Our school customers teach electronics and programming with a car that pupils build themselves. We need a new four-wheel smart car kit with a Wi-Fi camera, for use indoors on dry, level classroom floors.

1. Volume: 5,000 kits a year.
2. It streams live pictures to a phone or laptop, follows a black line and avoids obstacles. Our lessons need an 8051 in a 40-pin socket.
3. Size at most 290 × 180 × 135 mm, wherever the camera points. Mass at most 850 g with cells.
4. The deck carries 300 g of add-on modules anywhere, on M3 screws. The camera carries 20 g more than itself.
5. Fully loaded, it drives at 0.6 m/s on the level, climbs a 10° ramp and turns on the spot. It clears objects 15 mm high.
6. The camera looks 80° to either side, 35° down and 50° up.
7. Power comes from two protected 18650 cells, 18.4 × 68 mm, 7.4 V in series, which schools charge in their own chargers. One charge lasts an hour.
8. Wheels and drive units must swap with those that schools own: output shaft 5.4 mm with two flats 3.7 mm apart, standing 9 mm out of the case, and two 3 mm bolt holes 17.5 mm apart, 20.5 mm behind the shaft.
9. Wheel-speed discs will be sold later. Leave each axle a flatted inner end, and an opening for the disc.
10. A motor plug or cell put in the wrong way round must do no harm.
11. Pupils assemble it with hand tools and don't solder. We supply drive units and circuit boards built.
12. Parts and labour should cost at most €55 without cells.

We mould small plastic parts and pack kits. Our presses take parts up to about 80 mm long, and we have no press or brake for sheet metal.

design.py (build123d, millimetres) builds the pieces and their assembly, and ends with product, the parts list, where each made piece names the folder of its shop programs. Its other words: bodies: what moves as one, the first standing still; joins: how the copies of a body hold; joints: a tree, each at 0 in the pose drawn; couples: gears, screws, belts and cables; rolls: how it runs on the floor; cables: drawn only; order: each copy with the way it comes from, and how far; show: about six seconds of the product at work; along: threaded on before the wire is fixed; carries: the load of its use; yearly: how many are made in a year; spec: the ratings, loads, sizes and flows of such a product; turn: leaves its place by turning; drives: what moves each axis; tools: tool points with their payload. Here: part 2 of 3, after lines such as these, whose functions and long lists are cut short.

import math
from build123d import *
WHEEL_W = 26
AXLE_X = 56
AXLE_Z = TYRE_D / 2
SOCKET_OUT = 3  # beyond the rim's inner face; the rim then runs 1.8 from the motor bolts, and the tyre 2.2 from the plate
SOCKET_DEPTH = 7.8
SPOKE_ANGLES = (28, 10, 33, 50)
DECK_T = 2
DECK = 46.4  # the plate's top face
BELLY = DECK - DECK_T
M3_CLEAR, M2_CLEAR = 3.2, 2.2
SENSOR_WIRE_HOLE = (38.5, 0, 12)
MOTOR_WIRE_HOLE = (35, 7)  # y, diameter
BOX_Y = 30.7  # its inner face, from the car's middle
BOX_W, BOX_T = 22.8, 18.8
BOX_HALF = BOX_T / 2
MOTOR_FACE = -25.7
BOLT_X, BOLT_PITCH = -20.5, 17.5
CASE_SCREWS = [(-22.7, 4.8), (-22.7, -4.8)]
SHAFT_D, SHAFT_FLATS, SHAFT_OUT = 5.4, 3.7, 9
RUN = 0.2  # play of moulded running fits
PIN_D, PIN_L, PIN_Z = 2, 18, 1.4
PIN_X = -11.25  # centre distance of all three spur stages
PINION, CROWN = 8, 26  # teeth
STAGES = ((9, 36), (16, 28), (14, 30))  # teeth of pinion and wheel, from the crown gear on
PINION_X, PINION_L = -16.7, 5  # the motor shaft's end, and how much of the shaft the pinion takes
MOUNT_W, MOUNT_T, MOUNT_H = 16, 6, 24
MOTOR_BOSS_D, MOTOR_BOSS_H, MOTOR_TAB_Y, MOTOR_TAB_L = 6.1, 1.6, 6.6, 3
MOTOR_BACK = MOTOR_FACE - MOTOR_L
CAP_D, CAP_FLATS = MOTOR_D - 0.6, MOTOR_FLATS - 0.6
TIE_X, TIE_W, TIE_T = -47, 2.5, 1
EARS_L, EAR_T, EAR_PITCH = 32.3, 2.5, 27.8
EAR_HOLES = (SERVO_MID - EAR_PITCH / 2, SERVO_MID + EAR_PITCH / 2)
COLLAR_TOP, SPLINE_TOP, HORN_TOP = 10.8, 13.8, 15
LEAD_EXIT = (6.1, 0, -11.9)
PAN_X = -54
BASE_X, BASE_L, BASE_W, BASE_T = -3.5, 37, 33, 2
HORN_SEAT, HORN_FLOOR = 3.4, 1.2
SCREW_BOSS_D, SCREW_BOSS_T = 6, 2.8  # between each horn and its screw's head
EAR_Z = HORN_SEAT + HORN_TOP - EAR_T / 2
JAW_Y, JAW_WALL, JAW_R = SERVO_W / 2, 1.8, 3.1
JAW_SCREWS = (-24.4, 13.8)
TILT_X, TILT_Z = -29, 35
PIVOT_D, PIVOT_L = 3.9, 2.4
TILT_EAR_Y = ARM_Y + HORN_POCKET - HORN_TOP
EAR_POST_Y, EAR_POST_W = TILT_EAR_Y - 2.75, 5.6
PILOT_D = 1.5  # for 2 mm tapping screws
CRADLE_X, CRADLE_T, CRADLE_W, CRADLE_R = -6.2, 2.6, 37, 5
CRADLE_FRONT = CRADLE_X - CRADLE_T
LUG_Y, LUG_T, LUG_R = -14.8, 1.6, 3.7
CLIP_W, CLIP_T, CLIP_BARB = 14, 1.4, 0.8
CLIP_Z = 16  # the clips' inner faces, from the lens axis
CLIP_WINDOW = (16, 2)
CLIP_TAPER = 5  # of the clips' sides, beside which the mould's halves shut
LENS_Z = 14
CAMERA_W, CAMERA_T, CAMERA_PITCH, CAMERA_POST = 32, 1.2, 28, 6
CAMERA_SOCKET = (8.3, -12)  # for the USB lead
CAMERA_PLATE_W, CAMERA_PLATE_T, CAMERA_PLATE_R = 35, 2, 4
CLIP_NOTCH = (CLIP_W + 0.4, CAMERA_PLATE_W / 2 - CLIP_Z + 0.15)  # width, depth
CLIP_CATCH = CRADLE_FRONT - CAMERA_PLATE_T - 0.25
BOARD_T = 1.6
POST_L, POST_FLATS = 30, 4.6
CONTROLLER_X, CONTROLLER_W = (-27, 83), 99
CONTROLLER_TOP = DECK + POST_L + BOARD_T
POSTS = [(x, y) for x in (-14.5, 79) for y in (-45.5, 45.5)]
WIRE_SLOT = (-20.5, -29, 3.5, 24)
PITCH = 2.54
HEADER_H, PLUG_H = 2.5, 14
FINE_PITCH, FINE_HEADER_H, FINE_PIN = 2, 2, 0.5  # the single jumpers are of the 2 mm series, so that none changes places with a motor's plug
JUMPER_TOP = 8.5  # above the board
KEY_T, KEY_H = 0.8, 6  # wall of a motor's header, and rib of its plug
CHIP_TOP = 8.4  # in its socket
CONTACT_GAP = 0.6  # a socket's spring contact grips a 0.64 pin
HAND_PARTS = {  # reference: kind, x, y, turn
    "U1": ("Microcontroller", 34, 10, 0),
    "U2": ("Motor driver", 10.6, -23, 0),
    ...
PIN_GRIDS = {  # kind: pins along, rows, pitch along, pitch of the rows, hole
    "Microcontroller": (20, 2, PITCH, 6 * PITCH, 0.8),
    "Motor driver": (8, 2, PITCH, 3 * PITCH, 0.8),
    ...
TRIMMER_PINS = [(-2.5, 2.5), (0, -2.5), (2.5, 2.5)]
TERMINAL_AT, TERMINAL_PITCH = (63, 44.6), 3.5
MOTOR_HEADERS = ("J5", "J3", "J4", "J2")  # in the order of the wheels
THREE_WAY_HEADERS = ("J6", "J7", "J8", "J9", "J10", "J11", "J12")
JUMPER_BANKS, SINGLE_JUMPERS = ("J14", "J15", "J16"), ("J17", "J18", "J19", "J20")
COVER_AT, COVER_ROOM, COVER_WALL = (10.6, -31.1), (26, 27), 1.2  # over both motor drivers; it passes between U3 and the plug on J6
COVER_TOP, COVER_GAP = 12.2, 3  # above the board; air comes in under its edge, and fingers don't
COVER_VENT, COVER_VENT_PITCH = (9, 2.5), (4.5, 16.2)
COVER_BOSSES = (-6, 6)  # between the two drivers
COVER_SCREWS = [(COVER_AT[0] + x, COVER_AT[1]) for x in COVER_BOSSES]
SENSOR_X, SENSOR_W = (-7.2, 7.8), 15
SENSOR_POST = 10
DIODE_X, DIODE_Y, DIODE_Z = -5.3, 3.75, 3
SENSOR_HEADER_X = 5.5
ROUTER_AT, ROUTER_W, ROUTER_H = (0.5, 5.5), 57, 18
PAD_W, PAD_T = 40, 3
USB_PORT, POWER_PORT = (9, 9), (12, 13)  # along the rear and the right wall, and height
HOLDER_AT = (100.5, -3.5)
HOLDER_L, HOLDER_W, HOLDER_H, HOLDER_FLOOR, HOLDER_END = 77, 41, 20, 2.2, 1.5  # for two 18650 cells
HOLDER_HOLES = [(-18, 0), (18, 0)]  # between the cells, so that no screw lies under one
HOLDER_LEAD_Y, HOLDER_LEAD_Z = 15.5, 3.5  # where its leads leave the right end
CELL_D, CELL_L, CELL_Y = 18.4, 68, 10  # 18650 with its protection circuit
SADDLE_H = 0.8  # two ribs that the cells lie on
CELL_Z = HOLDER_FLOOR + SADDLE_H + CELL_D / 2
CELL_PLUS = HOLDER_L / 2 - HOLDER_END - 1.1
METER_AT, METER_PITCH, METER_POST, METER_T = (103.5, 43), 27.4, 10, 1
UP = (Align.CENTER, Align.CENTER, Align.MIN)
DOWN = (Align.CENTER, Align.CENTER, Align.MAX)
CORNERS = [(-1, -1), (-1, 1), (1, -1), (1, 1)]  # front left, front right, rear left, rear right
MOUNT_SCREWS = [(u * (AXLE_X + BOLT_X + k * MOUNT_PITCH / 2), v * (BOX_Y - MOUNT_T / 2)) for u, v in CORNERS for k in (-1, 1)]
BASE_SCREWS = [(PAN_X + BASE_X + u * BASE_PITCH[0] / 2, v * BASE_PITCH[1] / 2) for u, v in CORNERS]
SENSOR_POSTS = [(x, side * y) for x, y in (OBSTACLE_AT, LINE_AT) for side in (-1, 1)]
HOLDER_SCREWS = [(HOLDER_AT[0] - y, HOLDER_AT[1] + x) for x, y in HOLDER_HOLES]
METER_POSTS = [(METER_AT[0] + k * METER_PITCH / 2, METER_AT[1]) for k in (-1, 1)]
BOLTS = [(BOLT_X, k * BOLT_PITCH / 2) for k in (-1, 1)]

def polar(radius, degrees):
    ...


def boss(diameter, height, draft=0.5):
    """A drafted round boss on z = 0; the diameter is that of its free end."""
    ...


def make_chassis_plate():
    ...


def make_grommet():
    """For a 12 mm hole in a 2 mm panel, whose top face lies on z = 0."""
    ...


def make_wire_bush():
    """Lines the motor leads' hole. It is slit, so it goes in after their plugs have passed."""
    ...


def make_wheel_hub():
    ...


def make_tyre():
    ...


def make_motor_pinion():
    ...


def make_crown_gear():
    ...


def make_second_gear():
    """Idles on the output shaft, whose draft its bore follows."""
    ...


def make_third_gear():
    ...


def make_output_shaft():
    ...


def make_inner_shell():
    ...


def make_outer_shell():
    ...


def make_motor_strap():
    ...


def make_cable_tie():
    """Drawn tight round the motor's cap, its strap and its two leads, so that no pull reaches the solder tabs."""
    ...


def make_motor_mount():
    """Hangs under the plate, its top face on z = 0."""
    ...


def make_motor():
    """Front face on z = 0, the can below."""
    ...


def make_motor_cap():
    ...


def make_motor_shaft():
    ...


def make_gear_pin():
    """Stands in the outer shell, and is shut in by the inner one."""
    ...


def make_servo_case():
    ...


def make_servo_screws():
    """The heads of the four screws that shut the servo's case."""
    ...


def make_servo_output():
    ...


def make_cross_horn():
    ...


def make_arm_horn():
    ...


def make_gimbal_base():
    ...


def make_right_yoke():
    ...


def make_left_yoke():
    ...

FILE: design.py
def make_camera_cradle():
    back, nose, window_z = Plane.YZ.offset(CRADLE_X), CLIP_CATCH - 2.2, CLIP_Z + 0.05 - CLIP_WINDOW[1] / 2
    with BuildPart() as lug:  # carries the cradle on the left yoke's pivot
        with BuildSketch(back):
            with Locations((LUG_Y, 4)):
                Rectangle(LUG_T, 24)
        extrude(amount=12, taper=0.6)
        with BuildSketch(Plane.XZ):
            with BuildLine():
                Polyline(polar(LUG_R, 35), (CRADLE_X, 13), (CRADLE_X, -LUG_R - 0.2), polar(LUG_R, -88))
                ThreePointArc(polar(LUG_R, -88), (LUG_R, 0), polar(LUG_R, 35))
            make_face()
            Circle((PIVOT_D + RUN) / 2, mode=Mode.SUBTRACT)
        extrude(amount=CRADLE_W, both=True, mode=Mode.INTERSECT)
    with BuildPart() as clip:
        with BuildSketch(Plane.XZ):
            Polygon((CRADLE_FRONT, CLIP_Z + 0.05), (CRADLE_FRONT, CLIP_Z + CLIP_T + 0.05), (nose, CLIP_Z + CLIP_T - 0.05), (nose, CLIP_Z + 0.4), (CLIP_CATCH - 0.3, CLIP_Z - CLIP_BARB),
                    (CLIP_CATCH, CLIP_Z - CLIP_BARB), (CLIP_CATCH, CLIP_Z), align=None)
        extrude(amount=CLIP_W / 2, both=True)
        with BuildSketch():
            with Locations((CRADLE_FRONT, 0)):
                Trapezoid(CLIP_W, CRADLE_FRONT - nose, 90 - CLIP_TAPER, rotation=90, align=(Align.CENTER, Align.MIN))
        extrude(amount=CRADLE_W, mode=Mode.INTERSECT)
    with BuildPart() as cradle:
        with BuildSketch(back):
            with Locations((0, LENS_Z)):
                RectangleRounded(CRADLE_W, CRADLE_W, CRADLE_R)
                with Locations((0, -window_z)):  # the lower clip is a stiff hook
                    Rectangle(*CLIP_WINDOW, mode=Mode.SUBTRACT)
                with Locations((0, window_z)):  # the upper one rides on a springy bar
                    Rectangle(CAMERA_PITCH - 2, CLIP_WINDOW[1], mode=Mode.SUBTRACT)
                with Locations((-CAMERA_PITCH / 2, CAMERA_PITCH / 2), (CAMERA_PITCH / 2, CAMERA_PITCH / 2)):  # the camera's upper screw heads lie here and locate it
                    Circle(2.15, mode=Mode.SUBTRACT)
            with Locations((EAR_POST_Y, -7)):  # tongue for the lower ear
                RectangleRounded(9, 8, 1.5)
        extrude(amount=-CRADLE_T)
        with BuildSketch(back):  # posts for the tilt servo's ears
            with Locations(*[(EAR_POST_Y, -x) for x in EAR_HOLES]):
                Rectangle(EAR_POST_W, 4)
        extrude(amount=2.4 - CRADLE_X, taper=0.6)
        with BuildSketch(Plane.XZ):
            with Locations(*[(0, -x) for x in EAR_HOLES]):
                Circle(PILOT_D / 2)
        extrude(amount=5, both=True, mode=Mode.SUBTRACT)
        add(lug.part)
        with Locations((0, 0, LENS_Z), Location((0, 0, LENS_Z), (180, 0, 0))):
            add(clip.part)
        with BuildSketch(Plane.YZ.offset(CRADLE_FRONT)):  # the lower heads slide down here as the plate is hooked in
            with Locations((0, LENS_Z - CAMERA_PITCH / 2 + 0.5)):
                with GridLocations(CAMERA_PITCH, 0, 2, 1):
                    SlotCenterToCenter(1, 4.3, rotation=90)
        extrude(amount=1.8, mode=Mode.SUBTRACT)
    return cradle.part


def camera_plate_outline():
    with BuildSketch() as outline:
        RectangleRounded(CAMERA_PLATE_W, CAMERA_PLATE_W, CAMERA_PLATE_R)
        with GridLocations(0, CAMERA_PLATE_W, 1, 2):  # notches for the clips
            Rectangle(CLIP_NOTCH[0], 2 * CLIP_NOTCH[1], mode=Mode.SUBTRACT)
        with GridLocations(CAMERA_PITCH, CAMERA_PITCH, 2, 2):
            Circle(M2_CLEAR / 2, mode=Mode.SUBTRACT)
    return outline.sketch


def make_camera_plate():
    with BuildPart() as plate:
        extrude(camera_plate_outline(), CAMERA_PLATE_T)
    return plate.part


def make_camera():
    """The board's back lies on z = 0, and the lens looks along z."""
    with BuildPart() as camera:
        with BuildSketch():
            RectangleRounded(CAMERA_W, CAMERA_W, 1.5)
            with GridLocations(CAMERA_PITCH, CAMERA_PITCH, 2, 2):
                Circle(M2_CLEAR / 2, mode=Mode.SUBTRACT)
        extrude(amount=CAMERA_T)
        with BuildSketch(Plane.XY.offset(CAMERA_T)):  # lens holder, M12 x 0.5
            RectangleRounded(16, 16, 1)
            SlotOverall(24, 4.5)
        extrude(amount=3)
        with BuildSketch(Plane.XZ):
            Polygon((0, 4), (7, 4), (7, 8.5), (6, 8.5), (6, 10.5), (7.5, 10.5), (7.5, 13), (6.2, 13), (3, 11.5), (0, 11.5), align=None)
        revolve(axis=Axis.Z)
        with Locations((0, 7.5, 6.5)):  # its locking screw
            Cylinder(1.3, 2, rotation=(90, 0, 0))
        with Locations((-13, 5.5, CAMERA_T + 1.4)):  # sleeved microphone, along the board's right edge
            Cylinder(1.5, 12, rotation=(90, 0, 0))
        with Locations(CAMERA_SOCKET):
            Box(7, 4.5, 4.5, align=DOWN)
        Box(8, 8, 1, align=DOWN)
    return camera.part


def make_camera_lens():
    with BuildPart() as lens:
        with Locations((0, 0, 12.3 - 5)):
            Sphere(5)
        split(bisect_by=Plane.XY.offset(11.5))
    return lens.part


# ---------------------------------------------------------------- circuit boards


def part_place(reference):
    _, x, y, turn = HAND_PARTS[reference]
    return Location((x, y, 0), (0, 0, turn))


def pins_of(kind):
    """The pins of a part about their middle, and the holes that they need."""
    if kind == "Trimmer":
        return TRIMMER_PINS, 1
    count, rows, along, across, hole = PIN_GRIDS[kind]
    return [((i - (count - 1) / 2) * along, (j - (rows - 1) / 2) * across) for i in range(count) for j in range(rows)], hole


def controller_outline():
    with BuildSketch() as outline:
        with Locations((sum(CONTROLLER_X) / 2, 0)):
            RectangleRounded(CONTROLLER_X[1] - CONTROLLER_X[0], CONTROLLER_W, 1)
        with Locations(WIRE_SLOT[:2]):  # the motor leads come up here
            RectangleRounded(*WIRE_SLOT[2:], 1, mode=Mode.SUBTRACT)
    return outline.sketch


def make_controller_board():
    holes = {M3_CLEAR: list(POSTS), M2_CLEAR: list(COVER_SCREWS)}
    for reference, (kind, *_) in HAND_PARTS.items():
        pins, hole = pins_of(kind)
        holes.setdefault(hole, []).extend((part_place(reference) * Pos(*p)).position for p in pins)
    with BuildPart() as board:
        extrude(controller_outline(), BOARD_T)
        for size, places in holes.items():
            with Locations(*places):
                Cylinder(size / 2, BOARD_T, align=UP, mode=Mode.SUBTRACT)
    return board.part


def make_bridge_cover():
    """Keeps fingers off both motor drivers. Its two bosses stand on z = 0, the board's top face."""
    length, width = COVER_ROOM
    roof = COVER_TOP - COVER_WALL
    with BuildPart() as cover:
        with BuildSketch(Plane.XY.offset(COVER_GAP)):
            RectangleRounded(length + 2 * COVER_WALL, width + 2 * COVER_WALL, 2)
        extrude(amount=COVER_TOP - COVER_GAP, taper=0.6)
        with BuildSketch(Plane.XY.offset(COVER_GAP)):
            RectangleRounded(length, width, 0.8)
        extrude(amount=roof - COVER_GAP, taper=0.6, mode=Mode.SUBTRACT)
        with BuildSketch(Plane.XY.offset(COVER_TOP)):  # vents over each driver
            with GridLocations(*COVER_VENT_PITCH, 5, 2):
                SlotOverall(*COVER_VENT, rotation=90)
        extrude(amount=2 * COVER_WALL, both=True, mode=Mode.SUBTRACT)
        with Locations(*[Location((x, 0, roof), (180, 0, 0)) for x in COVER_BOSSES]):
            add(boss(4.4, roof))
        with Locations(*[(x, 0, 0) for x in COVER_BOSSES]):
            Cylinder(PILOT_D / 2, roof, align=UP, mode=Mode.SUBTRACT)
    return cover.part


def sensor_outline():
    with BuildSketch() as outline:
        with Locations((sum(SENSOR_X) / 2, 0)):
            RectangleRounded(SENSOR_X[1] - SENSOR_X[0], SENSOR_W, 0.5)
    return outline.sketch


def sensor_board():
    with BuildPart() as board:
        extrude(sensor_outline(), BOARD_T)
        Hole(M3_CLEAR / 2)
        with Locations((DIODE_X, -DIODE_Y), (DIODE_X, DIODE_Y)):
            with GridLocations(0, PITCH, 1, 2):
                Hole(0.45)
        with Locations((SENSOR_HEADER_X, 0)):
            with GridLocations(0, PITCH, 1, 3):
                Hole(0.5)
    return board.part


def make_obstacle_board():
    return sensor_board()


def make_line_board():
    return sensor_board()


# Parts that are put in by hand stand on z = 0, the board's top face.


def tails(kind):
    with BuildPart() as pins:
        with Locations(*pins_of(kind)[0]):
            Box(0.5, 0.5, BOARD_T + 1.2, align=DOWN)
    return pins.part


def socketed_chip(kind):
    count, _, _, rows, _ = PIN_GRIDS[kind]
    length = count * PITCH
    with BuildPart() as chip:
        with Locations((0, 0, 4.6)):
            Box(length, rows - 1.3, CHIP_TOP - 4.6, align=UP)
        chamfer(chip.faces().sort_by(Axis.Z)[-1].edges(), 0.3)
        with Locations((-length / 2, 0, CHIP_TOP)):  # notch at pin 1
            Cylinder(1.2, 2, mode=Mode.SUBTRACT)
        Box(length, rows + 2.4, 4.2, align=UP)
        Box(length - 4, rows - 3, 5, align=UP)
        add(tails(kind))
    return chip.part


def make_microcontroller():
    with BuildPart() as chip:
        add(socketed_chip("Microcontroller"))
        with Locations((18.5, 0, CHIP_TOP)):  # ejector mark
            Hole(1.6, 0.15)
    return chip.part


def chip_legs(kind):
    with BuildPart() as legs:
        with Locations(*pins_of(kind)[0]):
            with Locations((0, 0, 4.2)):
                Box(0.5, 0.3, 1, align=UP)
            with Locations((0, 0, 5.2)):
                Box(1.4, 1.3, 1.6, align=UP)
    return legs.part


def segments(places):
    """The seven bars and the point of each digit, 9 mm high."""
    with BuildSketch() as bars:
        with Locations(*places):
            with GridLocations(0, 4.1, 1, 3):
                Rectangle(3, 0.9)
            with GridLocations(4.2, 4.1, 2, 2):
                Rectangle(0.9, 3.3)
            with Locations((3.3, -4.2)):
                Circle(0.45)
    return bars.sketch


def digit_places(count):
    return [((k - (count - 1) / 2) * 7.5, 0) for k in range(count)]


def display_block(count, width):
    with BuildPart() as block:
        Box(7.5 * count, width, 7, align=UP)
        extrude(segments(digit_places(count)), 7.3)
    return block.part


def display_face(count, width):
    with BuildPart() as face:
        with BuildSketch(Plane.XY.offset(7)):
            Rectangle(7.5 * count, width)
            add(segments(digit_places(count)), mode=Mode.SUBTRACT)
        extrude(amount=0.3)
    return face.part


def make_display():
    with BuildPart() as display:
        add(display_block(4, 14))
        add(tails("Display"))
    return display.part


def make_buzzer():
    with BuildPart() as buzzer:
        Cylinder(6, 9.5, align=UP)
        with Locations((0, 0, 9.5)):
            Hole(1, 2)
        add(tails("Buzzer"))
    return buzzer.part


def make_buzzer_seal():
    with BuildPart() as seal:
        with Locations((0, 0, 9.5)):
            Cylinder(5.9, 0.15, align=UP)
    return seal.part


def make_push_switch():
    with BuildPart() as switch:
        Box(8.5, 8.5, 8.2, align=UP)
        chamfer(switch.faces().sort_by(Axis.Z)[-1].edges(), 0.3)
        add(tails("Push switch"))
    return switch.part


def make_switch_plunger():
    with BuildPart() as plunger:
        with Locations((0, 0, 8.2)):
            Box(3.3, 3.3, 4.3, align=UP)
    return plunger.part


def make_trimmer():
    with BuildPart() as trimmer:
        Box(6.4, 7, 3.2, align=UP)
        chamfer(trimmer.edges().filter_by(Axis.Z), 0.5)
        add(tails("Trimmer"))
    return trimmer.part


def make_trimmer_rotor():
    with BuildPart() as rotor:
        with Locations((0, 0, 3.2)):
            Cylinder(2.9, 1.9, align=UP)
        chamfer(rotor.faces().sort_by(Axis.Z)[-1].edges(), 0.4)
        with Locations((0, 0, 5.1), Location((0, 0, 5.1), (0, 0, 90))):
            Box(3.8, 0.8, 2, mode=Mode.SUBTRACT)
    return rotor.part


def header(kind):
    with BuildPart() as strip:
        count, rows = PIN_GRIDS[kind][:2]
        Box(count * PITCH, rows * PITCH, HEADER_H, align=UP)
        with Locations(*[(x, y, -3) for x, y in pins_of(kind)[0]]):
            Box(0.64, 0.64, 11.3, align=UP)
    return strip.part


def make_fine_header():
    with BuildPart() as strip:
        Box(2 * FINE_PITCH, FINE_PITCH, FINE_HEADER_H, align=UP)
        with Locations(*[(x, y, -2.8) for x, y in pins_of("Header 1x2")[0]]):
            Box(FINE_PIN, FINE_PIN, 8.8, align=UP)
    return strip.part


def make_keyed_header():
    """Its wall stops a plug that is turned round, which would reverse the motor."""
    with BuildPart() as strip:
        add(header("Keyed header"))
        with Locations((0, -PITCH / 2)):
            Box(2 * PITCH, KEY_T, HEADER_H + KEY_H, align=(Align.CENTER, Align.MAX, Align.MIN))
    return strip.part


def make_angled_header():
    """Its pins point along +x."""
    with BuildPart() as strip:
        with Locations((1.5 + HEADER_H / 2, 0)):
            Box(HEADER_H, 3 * PITCH, PITCH, align=UP)
        with GridLocations(0, PITCH, 1, 3):
            with Locations((0, 0, PITCH / 2 + 0.32)):
                Box(0.64, 0.64, 4.6, align=DOWN)
                Box(9.8, 0.64, 0.64, align=(Align.MIN, Align.CENTER, Align.MAX))
    return strip.part


def plug(ways):
    """A crimp housing for 2.54 mm headers; the mouth lies on z = 0."""
    with BuildPart() as housing:
        Box(ways * PITCH, 2.5, PLUG_H, align=UP)
        with GridLocations(PITCH, 0, ways, 1):
            Box(CONTACT_GAP, CONTACT_GAP, 6.5, align=UP, mode=Mode.SUBTRACT)
            with Locations((0, 0, PLUG_H)):
                Box(1.8, 1.8, 2, align=DOWN, mode=Mode.SUBTRACT)
            with Locations((0, -1.25, 7)):  # the contact's latch
                Box(1.5, 0.8, 3.5, mode=Mode.SUBTRACT)
    return housing.part


def make_motor_plug():
    with BuildPart() as housing:
        add(plug(2))
        with Locations((0, PITCH / 2 - 0.1)):  # key, on the side away from the header's wall
            Box(1.2, KEY_T, KEY_H, align=(Align.CENTER, Align.MIN, Align.MIN))
    return housing.part


def jumper_link(pitch, width, length, height, gap):
    with BuildPart() as jumper:
        Box(width, length, height, align=UP)
        with GridLocations(0, pitch, 1, 2):
            Box(gap, gap, height, align=UP, mode=Mode.SUBTRACT)
        with Locations((0, 0, height)):
            Box(width / 2, length - 1.2, 1.2, mode=Mode.SUBTRACT)
    return jumper.part


def make_jumper():
    return jumper_link(PITCH, 2.4, 5, JUMPER_TOP - HEADER_H, CONTACT_GAP)


def make_single_jumper():
    return jumper_link(FINE_PITCH, 2, 4, JUMPER_TOP - FINE_HEADER_H, FINE_PIN - 0.04)


def make_power_socket():
    with BuildPart() as socket:
        Box(7.4, 5.8, 7, align=UP)
        with Locations((0, 0, 2)):
            Box(5.76, 4.16, 5, align=UP, mode=Mode.SUBTRACT)
        with Locations((0, -2.5, 2)):  # key
            Box(2, 1, 5, align=UP, mode=Mode.SUBTRACT)
        add(tails("Power socket"))
    return socket.part


def make_power_plug():
    with BuildPart() as body:
        Box(5.8, 4.2, 5.5, align=UP)
        with Locations((0, -2.3, 0)):
            Box(1.8, 0.8, 5.5, align=UP)
        with Locations((0, 0, 5.5)):
            Box(7.2, 4.4, 2, align=UP)
        with Locations((-1.25, 0, 7.5), (1.25, 0, 7.5)):
            Box(1.8, 1.8, 4, mode=Mode.SUBTRACT)
    return body.part


def diode_case():
    """A 5 mm infrared diode or phototransistor, without its leads."""
    with BuildPart() as case:
        Cylinder(2.9, 1, align=UP)
        Cylinder(2.5, 6.1, align=UP)
        with Locations((0, 0, 6.1)):
            Sphere(2.5)
    return case.part


def make_upright_diode():
    with BuildPart() as diode:
        add(diode_case())
        with GridLocations(0, PITCH, 1, 2):
            Box(0.5, 0.5, BOARD_T + 1.2, align=DOWN)
    return diode.part


def make_bent_diode():
    """Looks along -x."""
    with BuildPart() as diode:
        with Locations(Location((-1, 0, DIODE_Z - 0.1), (0, -90, 0))):
            add(diode_case())
        with GridLocations(0, PITCH, 1, 2):
            with Locations((0, 0, DIODE_Z + 0.15)):
                Box(0.5, 0.5, DIODE_Z + BOARD_T + 1.3, align=DOWN)
                Box(1.5, 0.5, 0.5, align=(Align.MAX, Align.CENTER, Align.MAX))
    return diode.part


# ---------------------------------------------------------------- router, cells and voltmeter


def make_router():
    half = ROUTER_W / 2
    with BuildPart() as router:
        with BuildSketch():
            RectangleRounded(ROUTER_W, ROUTER_W, 8)
        extrude(amount=ROUTER_H)
        fillet(router.edges().group_by(Axis.Z)[0] + router.edges().group_by(Axis.Z)[-1], 1.5)
        with BuildSketch(Plane.XY.offset(ROUTER_H)):
            RectangleRounded(ROUTER_W - 8, ROUTER_W - 8, 5)
        extrude(amount=-1, mode=Mode.SUBTRACT)
        with Locations((half, USB_PORT[0], USB_PORT[1])):  # USB-A
            Box(18, 11.96, 4.46, mode=Mode.SUBTRACT)
        with Locations((POWER_PORT[0], half, POWER_PORT[1])):  # micro-USB
            Box(6.86, 10, 1.86, mode=Mode.SUBTRACT)
        with Locations((-6, -half, 12)):  # the serial lead leaves here
            Box(4.5, 4, 2, mode=Mode.SUBTRACT)
    return router.part


def make_router_lid():
    with BuildPart() as lid:
        with BuildSketch(Plane.XY.offset(ROUTER_H)):
            RectangleRounded(ROUTER_W - 8, ROUTER_W - 8, 5)
        extrude(amount=-1)
    return lid.part


def usb_plug(shell, grip):
    """The shell points to -x, the moulded grip to +x."""
    with BuildPart() as body:
        Box(*grip, align=(Align.MIN, Align.CENTER, Align.CENTER))
        fillet(body.edges().filter_by(Axis.X), 1.5)
        Box(*shell, align=(Align.MAX, Align.CENTER, Align.CENTER))
    return body.part


def make_foam_pad():
    with BuildPart() as pad:
        Box(PAD_W, PAD_W, PAD_T, align=UP)
    return pad.part


def make_cell_holder():
    inside = HOLDER_L - 2 * HOLDER_END
    with BuildPart() as tray:
        Box(HOLDER_L, HOLDER_W, HOLDER_H, align=UP)
        fillet(tray.faces().sort_by(Axis.Z)[-1].edges().filter_by(Axis.X), 2)
        with Locations((0, 0, HOLDER_FLOOR)):
            Box(inside, HOLDER_W - 2.2, HOLDER_H, align=UP, mode=Mode.SUBTRACT)
        with BuildSketch(Plane.XZ):  # the sides are low, for fingers
            with Locations((0, HOLDER_H + 4)):
                RectangleRounded(inside, HOLDER_H + 10, 6)
        extrude(amount=HOLDER_W, both=True, mode=Mode.SUBTRACT)
        with GridLocations(inside / 2 - 7, 0, 3, 1):  # the divider stops short of the screws
            Box(14, 1.2, 8, align=UP)
        with GridLocations(CELL_L - 12, 0, 2, 1):
            Box(2, HOLDER_W - 2, HOLDER_FLOOR + SADDLE_H, align=UP)
        with Locations(*[(x, y, HOLDER_FLOOR) for x, y in HOLDER_HOLES]):
            CounterSinkHole(M3_CLEAR / 2, 3.45, counter_sink_angle=90)
        with Locations((0, -CELL_Y, CELL_Z), (0, CELL_Y, CELL_Z)):
            Cylinder(1.25, HOLDER_L, rotation=(0, 90, 0), mode=Mode.SUBTRACT)
        with Locations(*[(u * HOLDER_L / 2, v * CELL_Y, CELL_Z) for u, v in CORNERS]):
            Cylinder(3.8, 1.2, rotation=(0, 90, 0), mode=Mode.SUBTRACT)
        with Locations(*[(HOLDER_L / 2, v * HOLDER_LEAD_Y, HOLDER_LEAD_Z) for v in (-1, 1)]):
            Cylinder(0.9, 4, rotation=(0, 90, 0), mode=Mode.SUBTRACT)
    return tray.part


def make_holder_eyelets():
    with BuildPart() as eyelets:
        with Locations(*[Location((u * (HOLDER_L / 2 - HOLDER_END), v * CELL_Y, CELL_Z), (0, 90 * u, 0)) for u, v in CORNERS]):
            Cylinder(1.25, HOLDER_END - 0.6, align=UP)
            with Locations((0, 0, HOLDER_END - 0.6)):
                Cylinder(2.3, 0.5, align=UP)
            Cylinder(0.8, 2 * HOLDER_END, align=UP, mode=Mode.SUBTRACT)
    return eyelets.part


def make_holder_contacts():
    wall = HOLDER_L / 2 - HOLDER_END
    length = wall - 0.3 - (CELL_L - CELL_PLUS) + 0.1
    coil = Helix(pitch=length / 3, height=length, radius=5.5, cone_angle=-18)
    with BuildPart() as spring:
        with BuildSketch(Plane(coil @ 0, z_dir=coil % 0)):
            Circle(0.3)
        sweep(path=coil, is_frenet=True)
    with BuildPart() as contacts:
        with Locations(*[(u * (wall - 0.2), v * CELL_Y, CELL_Z) for u, v in CORNERS]):
            Box(0.4, 13, 13)
        with Locations(*[(wall - 0.2, v * HOLDER_LEAD_Y, HOLDER_LEAD_Z - 1) for v in (-1, 1)]):  # tags for the leads
            Box(0.4, 2, CELL_Z - HOLDER_LEAD_Z, align=UP)
        with Locations((0.2 - wall, 0, CELL_Z)):  # puts the cells in series
            Box(0.4, 2 * CELL_Y, 4)
        for way in (-1, 1):
            with Locations(Location((way * (CELL_PLUS - 0.1), way * CELL_Y, CELL_Z), (0, 90 * way, 0))):
                Cone(2, 3, wall - CELL_PLUS - 0.1, align=UP)
            with Locations(Location((-way * (wall - 0.35), way * CELL_Y, CELL_Z), (0, 90 * way, 0))):
                add(spring.part)
    return contacts.part


def make_cell():
    with BuildPart() as cell:
        Cylinder(CELL_D / 2, CELL_L - 1.2, align=UP)
        chamfer(cell.edges().filter_by(GeomType.CIRCLE), 0.4)
        Cylinder(3.3, CELL_L, align=UP)
    return cell.part


def make_voltmeter():
    """Its display stands on z = 0, its board lies below."""
    with BuildPart() as meter:
        add(display_block(3, 12))
        with BuildSketch():
            Rectangle(22.5, 12)
            SlotCenterToCenter(METER_PITCH, 5)
            with GridLocations(METER_PITCH, 0, 2, 1):
                Circle(M2_CLEAR / 2, mode=Mode.SUBTRACT)
        extrude(amount=-METER_T)
    return meter.part


# ---------------------------------------------------------------- fasteners


def cross_recess(width, depth):
    with BuildPart() as recess:
        with PolarLocations(0, 2, 0, 180):
            Box(width, width / 4, 2 * depth)
        with Locations((0, 0, -depth)):
            Cone(width / 5, 0.8 * width, 2 * depth, align=UP, mode=Mode.INTERSECT)
    return recess.part


def pan_screw(d, length, tapping=False):
    head_d, head_h = (1.9 * d, 0.83 * d) if tapping else {2: (4, 1.6), 3: (5.6, 2.4)}[d]
    point, tip = (0.8 * d, 0.1 * d) if tapping else (0.12 * d, 0.38 * d)
    with BuildPart() as screw:
        with BuildSketch(Plane.XZ) as section:
            Polygon((0, -length), (tip, -length), (d / 2, point - length), (d / 2, 0), (head_d / 2, 0), (head_d / 2, head_h), (0, head_h), align=None)
            fillet(section.vertices().group_by(Axis.Y)[-1].sort_by(Axis.X)[-1], head_h / 2)
        revolve(axis=Axis.Z)
        with Locations((0, 0, head_h)):
            add(cross_recess(d, 0.6 * head_h), mode=Mode.SUBTRACT)
    return screw.part


def make_countersunk_screw():
    with BuildPart() as screw:
        with BuildSketch(Plane.XZ):
            Polygon((0, -10), (1.2, -10), (1.5, -9.7), (1.5, -1.86), (3.36, 0), (0, 0), align=None)
        revolve(axis=Axis.Z)
        with BuildSketch():
            RegularPolygon(1, 6, major_radius=False)
        extrude(amount=-1.2, mode=Mode.SUBTRACT)
    return screw.part


def make_button_screw():
    """Its low head clears the front motors."""
    with BuildPart() as screw:
        with BuildSketch(Plane.XZ):
            with BuildLine():
                Polyline((1.15, 1.65), (0, 1.65), (0, -6), (1.15, -6), (1.5, -5.64), (1.5, 0), (2.85, 0), (2.85, 0.25))
                RadiusArc((2.85, 0.25), (1.15, 1.65), -3)
            make_face()
        revolve(axis=Axis.Z)
        with BuildSketch(Plane.XY.offset(1.65)):
            RegularPolygon(1, 6, major_radius=False)
        extrude(amount=-1.1, mode=Mode.SUBTRACT)
    return screw.part


def hexagon(d, flats, length, thread=None):
    """A nut, or a post that is tapped from both ends."""
    with BuildPart() as body:
        Cylinder(0.59 * flats, length, align=UP)
        chamfer(body.edges().filter_by(GeomType.CIRCLE), 0.08 * flats)
        with BuildSketch():
            RegularPolygon(flats / 2, 6, major_radius=False)
        extrude(amount=length, mode=Mode.INTERSECT)
        with Locations((0, 0, 0), (0, 0, length - (thread or length))):
            Cylinder(d / 2, thread or length, align=UP, mode=Mode.SUBTRACT)
    return body.part


def lock_nut(d, flats, height, over_all):
    with BuildPart() as nut:
        add(hexagon(d, flats, height))
        with Locations((0, 0, height - 0.3)):  # collar with the nylon ring
            Cone(0.475 * flats, 0.4 * flats, over_all - height + 0.3, align=UP)
        Cylinder(d / 2, over_all, align=UP, mode=Mode.SUBTRACT)
    return nut.part


# ---------------------------------------------------------------- places

FLIP = Rot(180, 0, 0)
GEARBOXES = [Plane((u * AXLE_X, v * BOX_Y, AXLE_Z), (u, 0, 0), (0, v, 0)).location for u, v in CORNERS]
THIRD_RATIO, SECOND_RATIO, CROWN_RATIO = (-wheel / pinion for pinion, wheel in STAGES[::-1])
PINION_RATIO = -CROWN / PINION
ON_PIN = Pos(PIN_X, 0)
ON_MOTOR = Plane((MOTOR_FACE, 0, BOX_HALF), (0, 1, 0), (1, 0, 0)).location
ON_PINION = Plane((PINION_X - PINION_L, 0, BOX_HALF), (0, 0, -1), (1, 0, 0)).location
RIM_Z = BOX_T + SHAFT_OUT - SOCKET_DEPTH + SOCKET_OUT
PAN = Pos(PAN_X, 0, DECK)
PAN_SERVO = PAN * Pos(0, 0, HORN_SEAT + HORN_TOP) * FLIP
TILT = PAN * Pos(TILT_X, 0, TILT_Z)
TILT_SERVO = TILT * Plane((0, TILT_EAR_Y, 0), (0, 0, -1), (0, 1, 0)).location
CAMERA_PLATE = TILT * Plane((CRADLE_FRONT, 0, LENS_Z), (0, -1, 0), (-1, 0, 0)).location
CAMERA = CAMERA_PLATE * Pos(0, 0, CAMERA_PLATE_T + CAMERA_POST)
CAMERA_CORNERS = [CAMERA_PLATE * Pos(u * CAMERA_PITCH / 2, v * CAMERA_PITCH / 2) for u, v in CORNERS]
FROM_LEFT = Rot(90, 0, 0)
OBSTACLE_BOARDS = [Pos(*p, DECK + SENSOR_POST) for p in SENSOR_POSTS[:2]]
LINE_BOARDS = [Pos(*p, BELLY - SENSOR_POST) * FLIP for p in SENSOR_POSTS[2:]]
SENSOR_TOPS = [place * Pos(0, 0, BOARD_T) for place in OBSTACLE_BOARDS + LINE_BOARDS]
ROUTER = Pos(*ROUTER_AT, DECK + PAD_T)
USB_PLUG = ROUTER * Pos(ROUTER_W / 2, *USB_PORT)
MICRO_PLUG = ROUTER * Location((POWER_PORT[0], ROUTER_W / 2, POWER_PORT[1]), (0, 0, 90))
HOLDER = Location((*HOLDER_AT, DECK), (0, 0, 90))
METER = Pos(*METER_AT, DECK + METER_POST + METER_T)


def in_gearboxes(place, ratio=0):
    """A place in each of the four gearboxes, turned as far as its wheel has turned it."""
    return [box * place * Rot(0, 0, ratio * angle) for box, angle in zip(GEARBOXES, SPOKE_ANGLES)]


def on_board(reference, height=0):
    return Pos(0, 0, CONTROLLER_TOP + height) * part_place(reference)


def references(kind):
    return [reference for reference, part in HAND_PARTS.items() if part[0] == kind]


def all_of(kind):
    return [on_board(reference) for reference in references(kind)]


def jumpers_on(reference):
    count = PIN_GRIDS[HAND_PARTS[reference][0]][0]
    return [on_board(reference, HEADER_H) * Pos((k - (count - 1) / 2) * PITCH, 0) for k in range(count)]


MOTOR_PLUGS = [on_board(reference, HEADER_H) for reference in MOTOR_HEADERS]
SENSOR_PLUGS = [top * Plane((SENSOR_HEADER_X + 1.5 + HEADER_H, 0, PITCH / 2), (0, -1, 0), (1, 0, 0)).location for top in SENSOR_TOPS]
BOARD_PLUGS = {reference: on_board(reference, HEADER_H) for reference in THREE_WAY_HEADERS}
POWER_PLUG = on_board("J13", 2)

if __name__ == "__main__":
    hub, tyre, shaft, mount, strap = make_wheel_hub(), make_tyre(), make_output_shaft(), make_motor_mount(), make_motor_strap()
    inner_shell, outer_shell, pin = make_inner_shell(), make_outer_shell(), make_gear_pin()
    pinion, crown, second, third = make_motor_pinion(), make_crown_gear(), make_second_gear(), make_third_gear()
    motor, motor_cap, motor_shaft = make_motor(), make_motor_cap(), make_motor_shaft()
    servo, servo_screws, servo_output, cell = make_servo_case(), make_servo_screws(), make_servo_output(), make_cell()
    obstacle_board, line_board, angled_header = make_obstacle_board(), make_line_board(), make_angled_header()
    bent, upright = make_bent_diode(), make_upright_diode()
    driver, driver_legs = socketed_chip("Motor driver"), chip_legs("Motor driver")
    switch, plunger, trimmer, rotor = make_push_switch(), make_switch_plunger(), make_trimmer(), make_trimmer_rotor()
    header_2, header_3, header_10 = make_fine_header(), header("Header 1x3"), header("Header 2x5")
    keyed_header, motor_plug, plug_3, jumper, single_jumper = make_keyed_header(), make_motor_plug(), plug(3), make_jumper(), make_single_jumper()
    m3x6, m3x8, m3x30, m2x4, m2x5, m2x8 = (pan_screw(d, length) for d, length in ((3, 6), (3, 8), (3, 30), (2, 4), (2, 5), (2, 8)))
    countersunk, button, tie = make_countersunk_screw(), make_button_screw(), make_cable_tie()
    case_screw, ear_screw, yoke_screw = (pan_screw(d, length, tapping=True) for d, length in ((1.7, 14), (2, 8), (2, 14)))
    m3_nut, m2_nut = lock_nut(3, 5.5, 2.4, 4), lock_nut(2, 4, 1.6, 2.2)
    board_post, sensor_post = hexagon(3, POST_FLATS, POST_L, 8), hexagon(3, POST_FLATS, SENSOR_POST)
    camera_post, meter_post = hexagon(2, 3.5, CAMERA_POST), hexagon(2, 4, METER_POST)

    assembly = Compound(children=[
        Pos(0, 0, BELLY) * make_chassis_plate(),  # Chassis plate-1
        Pos(*SENSOR_WIRE_HOLE[:2], DECK) * make_grommet(),  # Grommet-1
        Pos(0, -MOTOR_WIRE_HOLE[0], DECK) * make_wire_bush(),  # Wire bush-1
        *[place * inner_shell for place in GEARBOXES],  # Inner shell
        *[place * outer_shell for place in in_gearboxes(Pos(0, 0, BOX_T) * FLIP)],  # Outer shell
        *[place * pin for place in in_gearboxes(ON_PIN * Pos(0, 0, PIN_Z))],  # Gear pin
        *[place * shaft for place in in_gearboxes(Pos(), 1)],  # Output shaft
        *[place * third for place in in_gearboxes(ON_PIN, THIRD_RATIO)],  # Third gear
        *[place * second for place in in_gearboxes(Pos(), THIRD_RATIO * SECOND_RATIO)],  # Second gear
        *[place * crown for place in in_gearboxes(ON_PIN, THIRD_RATIO * SECOND_RATIO * CROWN_RATIO)],  # Crown gear
        *[place * pinion for place in in_gearboxes(ON_PINION, THIRD_RATIO * SECOND_RATIO * CROWN_RATIO * PINION_RATIO)],  # Motor pinion
        *[place * motor for place in in_gearboxes(ON_MOTOR)],  # Motor
        *[place * motor_cap for place in in_gearboxes(ON_MOTOR)],  # Motor cap
        *[place * motor_shaft for place in in_gearboxes(ON_MOTOR)],  # Motor shaft
        *[place * strap for place in in_gearboxes(Pos(0, 0, BOX_HALF))],  # Motor strap
        *[place * tie for place in in_gearboxes(Pos(0, 0, BOX_HALF))],  # Cable tie
        *[box * Pos(*p, BOX_T) * case_screw for box in GEARBOXES for p in CASE_SCREWS],  # Gearbox screw
        *[Pos(u * (AXLE_X + BOLT_X), v * (BOX_Y - MOUNT_T / 2), BELLY) * mount for u, v in CORNERS],  # Motor mount
        *[box * Pos(*p, BOX_T) * m3x30 for box in GEARBOXES for p in BOLTS],  # Motor bolt
        *[box * Pos(*p, -MOUNT_T) * FLIP * m3_nut for box in GEARBOXES for p in BOLTS],  # Motor nut
        *[Pos(*p, DECK) * m3x8 for p in MOUNT_SCREWS],  # Mount screw
        *[place * hub for place in in_gearboxes(Pos(0, 0, RIM_Z), 1)],  # Wheel hub
        *[place * tyre for place in in_gearboxes(Pos(0, 0, RIM_Z + WHEEL_W / 2), 1)],  # Tyre
        PAN * make_gimbal_base(),  # Gimbal base-1
        *[Pos(*p, DECK + BASE_T) * m2x8 for p in BASE_SCREWS],  # Base screw
        *[Pos(*p, BELLY) * FLIP * m2_nut for p in BASE_SCREWS],  # Base nut
        *[place * servo for place in (PAN_SERVO, TILT_SERVO)],  # Servo
        *[place * servo_screws for place in (PAN_SERVO, TILT_SERVO)],  # Servo screws
        *[place * servo_output for place in (PAN_SERVO, TILT_SERVO)],  # Servo output
        PAN_SERVO * make_cross_horn(),  # Cross horn-1
        TILT_SERVO * make_arm_horn(),  # Arm horn-1
        PAN_SERVO * Pos(0, 0, HORN_TOP + SCREW_BOSS_T) * m2x8,  # Spline screw-1
        TILT_SERVO * Pos(0, 0, HORN_TOP + SCREW_BOSS_T) * m2x8,  # Spline screw-2
        PAN * make_left_yoke(),  # Left yoke-1
        PAN * make_right_yoke(),  # Right yoke-1
        *[PAN * Pos(x, -JAW_Y - JAW_WALL, EAR_Z) * FROM_LEFT * yoke_screw for x in JAW_SCREWS],  # Yoke screw
        TILT * make_camera_cradle(),  # Camera cradle-1
        *[TILT_SERVO * Pos(x, 0, EAR_T) * ear_screw for x in EAR_HOLES],  # Ear screw
        CAMERA_PLATE * make_camera_plate(),  # Camera plate-1
        *[corner * Pos(0, 0, CAMERA_PLATE_T) * camera_post for corner in CAMERA_CORNERS],  # Camera post
        *[corner * FLIP * m2x4 for corner in CAMERA_CORNERS],  # Camera screw
        *[corner * Pos(0, 0, CAMERA_PLATE_T + CAMERA_POST + CAMERA_T) * m2x4 for corner in CAMERA_CORNERS],  # Camera screw
        CAMERA * make_camera(),  # Camera-1
        CAMERA * make_camera_lens(),  # Camera lens-1
        *[Pos(*p, DECK) * board_post for p in POSTS],  # Board post
        *[Pos(*p, BELLY) * FLIP * button for p in POSTS],  # Post screw
        *[Pos(*p, CONTROLLER_TOP) * m3x6 for p in POSTS],  # Board screw
        Pos(0, 0, DECK + POST_L) * make_controller_board(),  # Controller board-1
        on_board("U1") * make_microcontroller(),  # Microcontroller-1
        on_board("U1") * chip_legs("Microcontroller"),  # Microcontroller legs-1
        *[place * driver for place in all_of("Motor driver")],  # Motor driver
        *[place * driver_legs for place in all_of("Motor driver")],  # Motor driver legs
        Pos(*COVER_AT, CONTROLLER_TOP) * make_bridge_cover(),  # Bridge cover-1
        *[Pos(*p, DECK + POST_L) * FLIP * ear_screw for p in COVER_SCREWS],  # Cover screw
        on_board("U4") * socketed_chip("Comparator"),  # Comparator-1
        on_board("U4") * chip_legs("Comparator"),  # Comparator legs-1
        on_board("DS1") * make_display(),  # Display-1
        on_board("DS1") * display_face(4, 14),  # Display face-1
        on_board("BZ1") * make_buzzer(),  # Buzzer-1
        on_board("BZ1") * make_buzzer_seal(),  # Buzzer seal-1
        *[place * switch for place in all_of("Push switch")],  # Push switch
        *[place * plunger for place in all_of("Push switch")],  # Switch plunger
        *[place * trimmer for place in all_of("Trimmer")],  # Trimmer
        *[place * rotor for place in all_of("Trimmer")],  # Trimmer rotor
        *[place * keyed_header for place in all_of("Keyed header")],  # Keyed header
        *[place * header_2 for place in all_of("Header 1x2")],  # Header 1x2
        *[place * header_3 for place in all_of("Header 1x3")],  # Header 1x3

        *[place * header_10 for place in all_of("Header 2x5")],  # Header 2x5
        on_board("J14") * header("Header 2x8"),  # Header 2x8-1
        on_board("J13") * make_power_socket(),  # Power socket-1
        *[place * jumper for reference in JUMPER_BANKS for place in jumpers_on(reference)],  # Jumper
        *[on_board(reference, FINE_HEADER_H) * Rot(0, 0, 90) * single_jumper for reference in SINGLE_JUMPERS],  # Single jumper
        *[place * motor_plug for place in MOTOR_PLUGS],  # Motor plug
        *[place * plug_3 for place in BOARD_PLUGS.values()],  # Board plug
        POWER_PLUG * make_power_plug(),  # Power plug-1
        *[place * FLIP * sensor_post for place in OBSTACLE_BOARDS + LINE_BOARDS],  # Sensor post
        *[place * Pos(0, 0, -SENSOR_POST - DECK_T) * FLIP * m3x6 for place in OBSTACLE_BOARDS + LINE_BOARDS],  # Sensor screw
        *[top * m3x6 for top in SENSOR_TOPS],  # Sensor screw
        *[place * obstacle_board for place in OBSTACLE_BOARDS],  # Obstacle board
        *[place * line_board for place in LINE_BOARDS],  # Line board
        *[top * Pos(DIODE_X, -DIODE_Y) * bent for top in SENSOR_TOPS[:2]],  # Obstacle emitter
        *[top * Pos(DIODE_X, DIODE_Y) * bent for top in SENSOR_TOPS[:2]],  # Obstacle receiver
        *[top * Pos(DIODE_X, -DIODE_Y) * upright for top in SENSOR_TOPS[2:]],  # Line emitter
        *[top * Pos(DIODE_X, DIODE_Y) * upright for top in SENSOR_TOPS[2:]],  # Line receiver
        *[top * Pos(SENSOR_HEADER_X, 0) * angled_header for top in SENSOR_TOPS],  # Angled header
        *[place * plug_3 for place in SENSOR_PLUGS],  # Sensor plug
        Pos(*ROUTER_AT, DECK) * make_foam_pad(),  # Foam pad-1
        ROUTER * make_router(),  # Router-1
        ROUTER * make_router_lid(),  # Router lid-1
        USB_PLUG * usb_plug((9, 12, 4.5), (18, 15, 7.5)),  # USB plug-1
        MICRO_PLUG * usb_plug((5, 6.9, 1.9), (12, 10, 6)),  # Micro USB plug-1
        HOLDER * make_cell_holder(),  # Cell holder-1
        HOLDER * make_holder_contacts(),  # Holder contacts-1
        HOLDER * make_holder_eyelets(),  # Holder eyelets-1
        *[Pos(*p, DECK + HOLDER_FLOOR - 0.09) * countersunk for p in HOLDER_SCREWS],  # Holder screw
        *[Pos(*p, BELLY) * FLIP * m3_nut for p in HOLDER_SCREWS],  # Holder nut
        *[HOLDER * Location((way * (CELL_PLUS - CELL_L), way * CELL_Y, CELL_Z), (0, 90 * way, 0)) * cell for way in (-1, 1)],  # Cell
        *[Pos(*p, DECK) * meter_post for p in METER_POSTS],  # Meter post
        *[Pos(*p, BELLY) * FLIP * m2x5 for p in METER_POSTS],  # Meter screw
        *[Pos(*p, DECK + METER_POST + METER_T) * m2x5 for p in METER_POSTS],  # Meter screw
        METER * make_voltmeter(),  # Voltmeter-1
        METER * display_face(3, 12),  # Voltmeter face-1
    ])


# ---------------------------------------------------------------- leads

WIRE_D = 1.2
SERVO_COLOURS = ("#5a3222", "#d8281e", "#f59a1e")
X, Y, Z = Vector(1, 0, 0), Vector(0, 1, 0), Vector(0, 0, 1)


def lead(colours, *points, across=Y, d=WIRE_D):
    """Wires side by side, lying along "across" at first. A point is x, y, z; a body's name may stand before it, and a direction after it.
    An end in a plug also gives the step from pin to pin: the lead twists and fans out to it, so that the first colour lies on pin 1."""
    bodies = [p[0] if isinstance(p[0], str) else "chassis" for p in points]
    points = [p[1:] if isinstance(p[0], str) else p for p in points]
    places = [Vector(p[:3]) for p in points]
    ways = [(p[3] if len(p) > 3 else (places[k + 1] - places[k]).normalized() + (places[k] - places[k - 1]).normalized()).normalized() for k, p in enumerate(points)]
    first = points[0][4] if len(points[0]) > 4 else across * d
    spread = [first.normalized() * d]
    for a, b in zip(ways, ways[1:]):
        spread.append(spread[-1] - (a + b) * (spread[-1].dot(b) / max(1 + a.dot(b), 0.01)))
    last = points[-1][4] if len(points[-1]) > 4 else spread[-1]
    twist = math.degrees(math.atan2(spread[-1].cross(last).dot(ways[-1]), spread[-1].dot(last))) / (len(points) - 1)
    spread = [first, *[spread[k].rotate(Axis((0, 0, 0), ways[k]), k * twist) for k in range(1, len(points) - 1)], last]
    return [{"d": d, "finish": colour + " plastic",
             "through": [[body, [round(v, 2) for v in place + side * (k - (len(colours) - 1) / 2)], [round(v, 3) for v in way]] for body, place, way, side in zip(bodies, places, ways, spread)]}
            for k, colour in enumerate(colours)]


def plug_end(place, height=PLUG_H, way=1, pitch=PITCH):
    """Where wires leave a plug (way 1) or run into it (way -1), and the step from one of its pins to the next."""
    end, beyond, beside = ((place * Pos(x, 0, height + z)).position for x, z in ((0, -0.5), (0, 0.5), (pitch, -0.5)))
    return (*end, (beyond - end) * way, beside - end)


def into(reference):
    return plug_end(on_board(reference, HEADER_H), way=-1)


def motor_leads(corner, colours):
    """From a motor's two tabs, under its tie, up through the plate and the controller's slot, and over into its plug.
    Pin 1 takes the lower tab of a front motor and the upper tab of a rear one, whose gearbox lies turned round: with plus on pin 1, all four wheels roll the same way."""
    (u, v), (_, _, y, _) = CORNERS[corner], HAND_PARTS[MOTOR_HEADERS[corner]]
    tab_x, tab_y = u * (AXLE_X + MOTOR_BACK - MOTOR_TAB_L + 0.5), v * (BOX_Y + BOX_HALF)
    flank = tab_y - v * (CAP_FLATS + WIRE_D) / 2
    wires = []
    for k, colour in zip((1, -1), colours):  # pin 2, then pin 1
        up = -u * k
        n = 2 * corner + (up < 0)
        hole = Vector(0, -MOTOR_WIRE_HOLE[0], DECK - DECK_T / 2) + Vector(polar(1.9, (247, 202, 112, 157, 292, 337, 67, 22)[n]))
        z, tab_z = AXLE_Z + up * 5.4, AXLE_Z + up * MOTOR_TAB_Y
        tied = [(tab_x, tab_y - v * 1.2, tab_z, Y * -v), (u * 2.4, v * 35.5, tab_z, Y * -v), (u * 6, flank, z, X * u),
                (u * (AXLE_X + TIE_X + TIE_W / 2), flank - v * 0.15, z, X * u - Y * v * 0.2), (u * 15, v * 26.5, z, Y * -v)]
        if v > 0:
            under = [(u * 3, 6, AXLE_Z + 2 * up, -Y), (hole.X, -23, AXLE_Z + 2 * up, -Y)]
        else:
            under = [(u * 9, -21, z, X * -u), (hole.X + u * 1.5, -28, z - up * 2.5, -Y)]
        slot_y, plug_y = WIRE_SLOT[1] + (y + k * 1.2 - WIRE_SLOT[1]) * 0.9, y + k * PITCH / 2
        plug_x, _, plug_z, down, _ = into(MOTOR_HEADERS[corner])
        wires += lead([colour], *tied, *under, (hole.X, hole.Y, BELLY - 2, Z), (hole.X, hole.Y, DECK + 1, Z), (hole.X - 9, min(slot_y, -28), 61), (WIRE_SLOT[0], slot_y, CONTROLLER_TOP - 1, Z),
                      (-24, plug_y, 93, Z), (-19, plug_y, 98.5, X), (plug_x, plug_y, plug_z, down))
    return wires


def holder_lead(side):
    """From a contact's tag, out through the holder's right end."""
    return (*(HOLDER * Pos(HOLDER_L / 2 - HOLDER_END, side * HOLDER_LEAD_Y, HOLDER_LEAD_Z)).position, Y)


def over_edge(reference):
    """From under the controller, round its left edge, into a plug."""
    x = HAND_PARTS[reference][1]
    return (x - 2, -48, 71.5, -Y), (x - 1, -57.5, 82, Z), (x, -58, 93, Z), (x, -52.5, 99, Y), into(reference)


def terminal(way):
    return TERMINAL_AT[0] + (way - 2.5) * TERMINAL_PITCH, TERMINAL_AT[1] + 3, CONTROLLER_TOP + 3, -Y


def to_terminal(way):
    x = terminal(way)[0]
    return (x, 51.5, 68.5, Y), (x, 57.5, 74.5, Z), (x, 51.5, CONTROLLER_TOP + 3, -Y), terminal(way)


CABLES = [
    *lead(["#d8281e"], holder_lead(1), (79.5, 39.5, 50.5, -X), (70, 42, 57), *to_terminal(4), d=1.6),
    *lead(["#161616"], holder_lead(-1), (111, 39, 48.5, -X), (80, 39, 48, -X), (66, 42, 56), *to_terminal(3), d=1.6),
    *lead(["#d8281e"], (METER_AT[0] - 9, 48, 56, -Z), (88, 50, 51, -X), (72, 49.5, 53), (terminal(2)[0], 46, 62), *to_terminal(2), d=1),
    *lead(["#161616"], (METER_AT[0] - 7, 48, 56, -Z), (88, 50, 49.5, -X), (70, 49.5, 51.5), (terminal(1)[0], 46, 62), *to_terminal(1), d=1),
    *motor_leads(0, ("#161616", "#f2f2f2")),
    *motor_leads(1, ("#d8281e", "#161616")),
    *motor_leads(2, ("#f0d850", "#f59a1e")),
    *motor_leads(3, ("#2fb57a", "#2f62d8")),
    *lead(("#2f62d8", "#7d3fb0", "#f2f2f2"), plug_end(SENSOR_PLUGS[0]), (-52, -45, 58.5), (-38, -45, 61), (-24, -39.5, 68), (0, -38, 66), (34, -33, 63, X), *over_edge("J9")),
    *lead(("#f2f2f2", "#d8281e", "#a8705a"), plug_end(SENSOR_PLUGS[1]), (-46, 41, 59), (-26, 37, 68), (-8, 24, 70), (2, 0, 70), (11, -24, 70), *over_edge("J6")),
    *lead(("#f2f2f2", "#9a9a9a", "#161616"), plug_end(SENSOR_PLUGS[2]), (-75, -12, 35), (-40, -8, 38, X), (0, -5, 39, X), (26, -3, 35, X), (39.3, -1.2, DECK - 1, Z), (39, -12, 66), *over_edge("J8")),
    *lead(("#7d3fb0", "#2f62d8", "#2fb57a"), plug_end(SENSOR_PLUGS[3]), (-75, 12, 35), (-40, 8, 41, X), (-14, 5, 40, X), (26, 2, 38, X), (37.7, 1.2, DECK - 1, Z), (34, -8, 67), *over_edge("J7")),
    *lead(SERVO_COLOURS, ("pan", *(PAN_SERVO * Pos(LEAD_EXIT)).position, X), ("pan", PAN_X + 14, 0, 77), (-31, 7, 71), (-31, 19, 60, Y), (-32, 26, 69, Z), (-31.5, 17, 81), (-29, 14, 93), (-24, 16.5, 99), into("J10"), d=1.1),
    *lead(SERVO_COLOURS, ("tilt", *(TILT_SERVO * Pos(LEAD_EXIT)).position, -Z), ("tilt", -79, -9.7, 71, X), ("pan", -68, -10, 73), ("pan", -56, -10, 79), ("pan", -42, -8, 77), (-26, -12, 72, X),
          (8, -8, 72.5), (18, 20, 72), (26, 44, 71), (30, 57, 82, Z), (31, 54, 93), (32, 46, 100, -Y), into("J11"), across=X, d=1.1),
    *lead(["#161616"], ("tilt", *(CAMERA * Pos(CAMERA_SOCKET) * Pos(0, -2.25, -2.5)).position, -Z), ("tilt", -97.3, -8.5, 75, -Z), ("tilt", -87, -12, 66, X), ("pan", -69, -12.5, 80), ("pan", -67, -6, 100), ("pan", -63, 5, 108), ("pan", -54, 14, 97),
          ("pan", -44, 15, 84), (-31, 24, 70), (-30, 36, 58), (-18, 38, 53), (30, 39, 53, X),
          (50, 38, 56, X), (63, 26, 58, -Y), (*(USB_PLUG * Pos(18, 0)).position, -X), d=3),
    *lead(("#d8281e", "#161616"), plug_end(POWER_PLUG, 7.5, pitch=2.5), (-25, 39, 92), (-32, 41, 86), (-30, 44, 74), (-22, 52, 68), (2, 56, 64), (*(MICRO_PLUG * Pos(12, 0)).position, -Y)),
    *lead(("#f2f2f2",) * 3, (*(ROUTER * Pos(-6, 1 - ROUTER_W / 2, 12)).position, -Y), (-13, -28, 60), (-27, -27, 61, -X), (-33, -26.5, 55.5, -Z), (-27, -26, 50, X), (8, -27, 51, X), (26, -32, 54), (42, -44, 66), (52, -54, 73), (58, -57, 86),
          (58, -50, 99), (54, -30, 103), into("J12"), across=X),
]

# ---------------------------------------------------------------- product

WHEELS = ("front left", "front right", "rear left", "rear right")
MOTOR = "DC motor FA-130 with plastic end cap, knurled shaft and built-in suppressor, 6 V, 12500 rpm, 1 A at stall"
SERVO = "micro servo SG90, 5 V, 0.15 N m at stall"
HOLDER_NAME = "battery holder with spring clip contacts for two 18650 cells in series, 7.4 V"
CAMERA_NAME = "USB camera module 32 x 32 with M12 lens, 5 V 0.15 A"
ROUTER_NAME = "WiFi router 802.11n with USB host and serial lead, 5 V 0.3 A"
CPU_NAME = "STC89C52RC microcontroller, 90C version, DIP-40, in its socket"  # only this version has a port, P4.4, on pin 29, which works the buzzer
DRIVER_NAME = "L293B dual bridge, 1 A a channel, 2 A peak, with thermal shutdown, DIP-16, in its socket"
METER_NAME = "LED voltmeter module, 3 digits, 4 to 30 V"


def made(name, material, finish, **more):
    return {name: {"folder": name.lower().replace(" ", "_"), "material": material, "finish": finish, **more}}


def bought(name, sold_as, material, finish, grams, **more):
    return {name: {"bought": sold_as, "material": material, "finish": finish, "grams": grams, **more}}


def tapped(d, *spans):
    return [{"male": False, "d": d, "pitch": {2: 0.4, 3: 0.5}[d], "from": [0, 0, a], "to": [0, 0, b]} for a, b in spans]


def copies(name, *numbers):
    """Copies by their numbers; one number n gives the first n."""
    return [f"{name}-{n}" for n in (numbers if len(numbers) > 1 else range(1, numbers[0] + 1))]


def put(names, way=None, travel=20):
    return {"put": names, **({"from": [round(v) for v in way], "travel": travel} if way else {})}


def drive_train(corner):
    """Bodies, joints and couples from a motor to its wheel."""
    name, n, box = WHEELS[corner], corner + 1, GEARBOXES[corner]
    out, nose = Y * CORNERS[corner][1], X * CORNERS[corner][0]
    stages = [("wheel", ["Output shaft", "Wheel hub", "Tyre"], Pos(), out, None), ("third gear", ["Third gear"], ON_PIN, out, THIRD_RATIO), ("second gear", ["Second gear"], Pos(), out, SECOND_RATIO),
              ("crown gear", ["Crown gear"], ON_PIN, out, CROWN_RATIO), ("rotor", ["Motor pinion", "Motor shaft"], ON_MOTOR, nose, PINION_RATIO)]
    bodies = {f"{name} {stage}": [f"{piece}-{n}" for piece in pieces] for stage, pieces, *_ in stages}
    joints = [{"name": f"{name} {stage}", "type": "hinge", "on": "chassis", "moves": f"{name} {stage}", "at": list((box * place).position), "axis": list(axis)} for stage, _, place, axis, _ in stages]
    couples = [{"follows": f"{name} {b[0]}", "drive": f"{name} {a[0]}", "ratio": b[4], "between": [f"{b[1][0]}-{n}", f"{a[1][0]}-{n}"]} for a, b in zip(stages, stages[1:])]
    return bodies, joints, couples


def gearbox_steps(corner):
    """The gearbox is built in its outer shell, so that each gear drops on a pin or shaft that stands already. Teeth and bores are greased before it is shut."""
    n, out, nose = corner + 1, Y * CORNERS[corner][1], X * CORNERS[corner][0]
    pair = (2 * n - 1, 2 * n)
    return [
        {"group": f"motor {n}", "steps": [put([f"Motor-{n}", f"Motor cap-{n}", f"Motor shaft-{n}"]), put([f"Motor pinion-{n}"], nose, 8)]},
        {"group": f"gearbox {n}", "steps": [
            put([f"Outer shell-{n}"]), *[put([name], -out, 30) for name in (f"Gear pin-{n}", f"Output shaft-{n}", f"Third gear-{n}", f"Second gear-{n}", f"@motor {n}", f"Crown gear-{n}", f"Inner shell-{n}")],
            put(copies("Gearbox screw", *pair), out), put([f"Motor strap-{n}"], -nose, 25), {"put": [f"Cable tie-{n}"], "in_place": "tied"},
            put([f"Motor mount-{n}"], -out, 12), put(copies("Motor bolt", *pair), out, 32), put(copies("Motor nut", *pair), -out, 8)]},
        put([f"@gearbox {n}"], -Z, 30),
    ]


def sensor_steps(n):
    kind, k, up = ("Obstacle", n, Z) if n < 3 else ("Line", n - 2, -Z)
    return [{"group": f"sensor {n}", "steps": [put([f"{kind} board-{k}"]), put([f"{kind} emitter-{k}", f"{kind} receiver-{k}", f"Angled header-{n}"], up, 8)]},
            put([f"Sensor post-{n}"], up), put([f"Sensor screw-{n}"], -up), put([f"@sensor {n}"], up), put([f"Sensor screw-{n + 4}"], up), put([f"Sensor plug-{n}"], X, 7)]


TRAINS = [drive_train(corner) for corner in range(4)]
HAND_COPIES = {reference: f"{kind}-{references(kind).index(reference) + 1}" for reference, (kind, *_) in HAND_PARTS.items()}
SECOND_PARTS = {"Microcontroller": "Microcontroller legs", "Motor driver": "Motor driver legs", "Comparator": "Comparator legs", "Display": "Display face", "Buzzer": "Buzzer seal",
                "Push switch": "Switch plunger", "Trimmer": "Trimmer rotor"}
JUMPER_SEATS = [HAND_COPIES[reference] for reference in JUMPER_BANKS for _ in jumpers_on(reference)]
SENSOR_BOARDS = [("Obstacle", 1), ("Obstacle", 2), ("Line", 1), ("Line", 2)]

product = {
    "name": "Four-wheel-drive WiFi camera car",
    "yearly": 5000,
    "pieces": {
        **made("Chassis plate", "FR4", "#24262c plastic"),
        **made("Wheel hub", "ABS", "#f7dc14 plastic"),
        **made("Tyre", "rubber NR", "black rubber"),
        **made("Inner shell", "ABS", "#f2cc14 plastic"),
        **made("Outer shell", "ABS", "#f2cc14 plastic"),
        **made("Motor pinion", "PA6", "white plastic"),
        **made("Crown gear", "acetal (POM)", "white plastic"),
        **made("Second gear", "PA6", "white plastic"),
        **made("Third gear", "acetal (POM)", "white plastic"),
        **made("Output shaft", "PA6", "white plastic"),
        **made("Motor strap", "PVC", "clear", flexible=True),
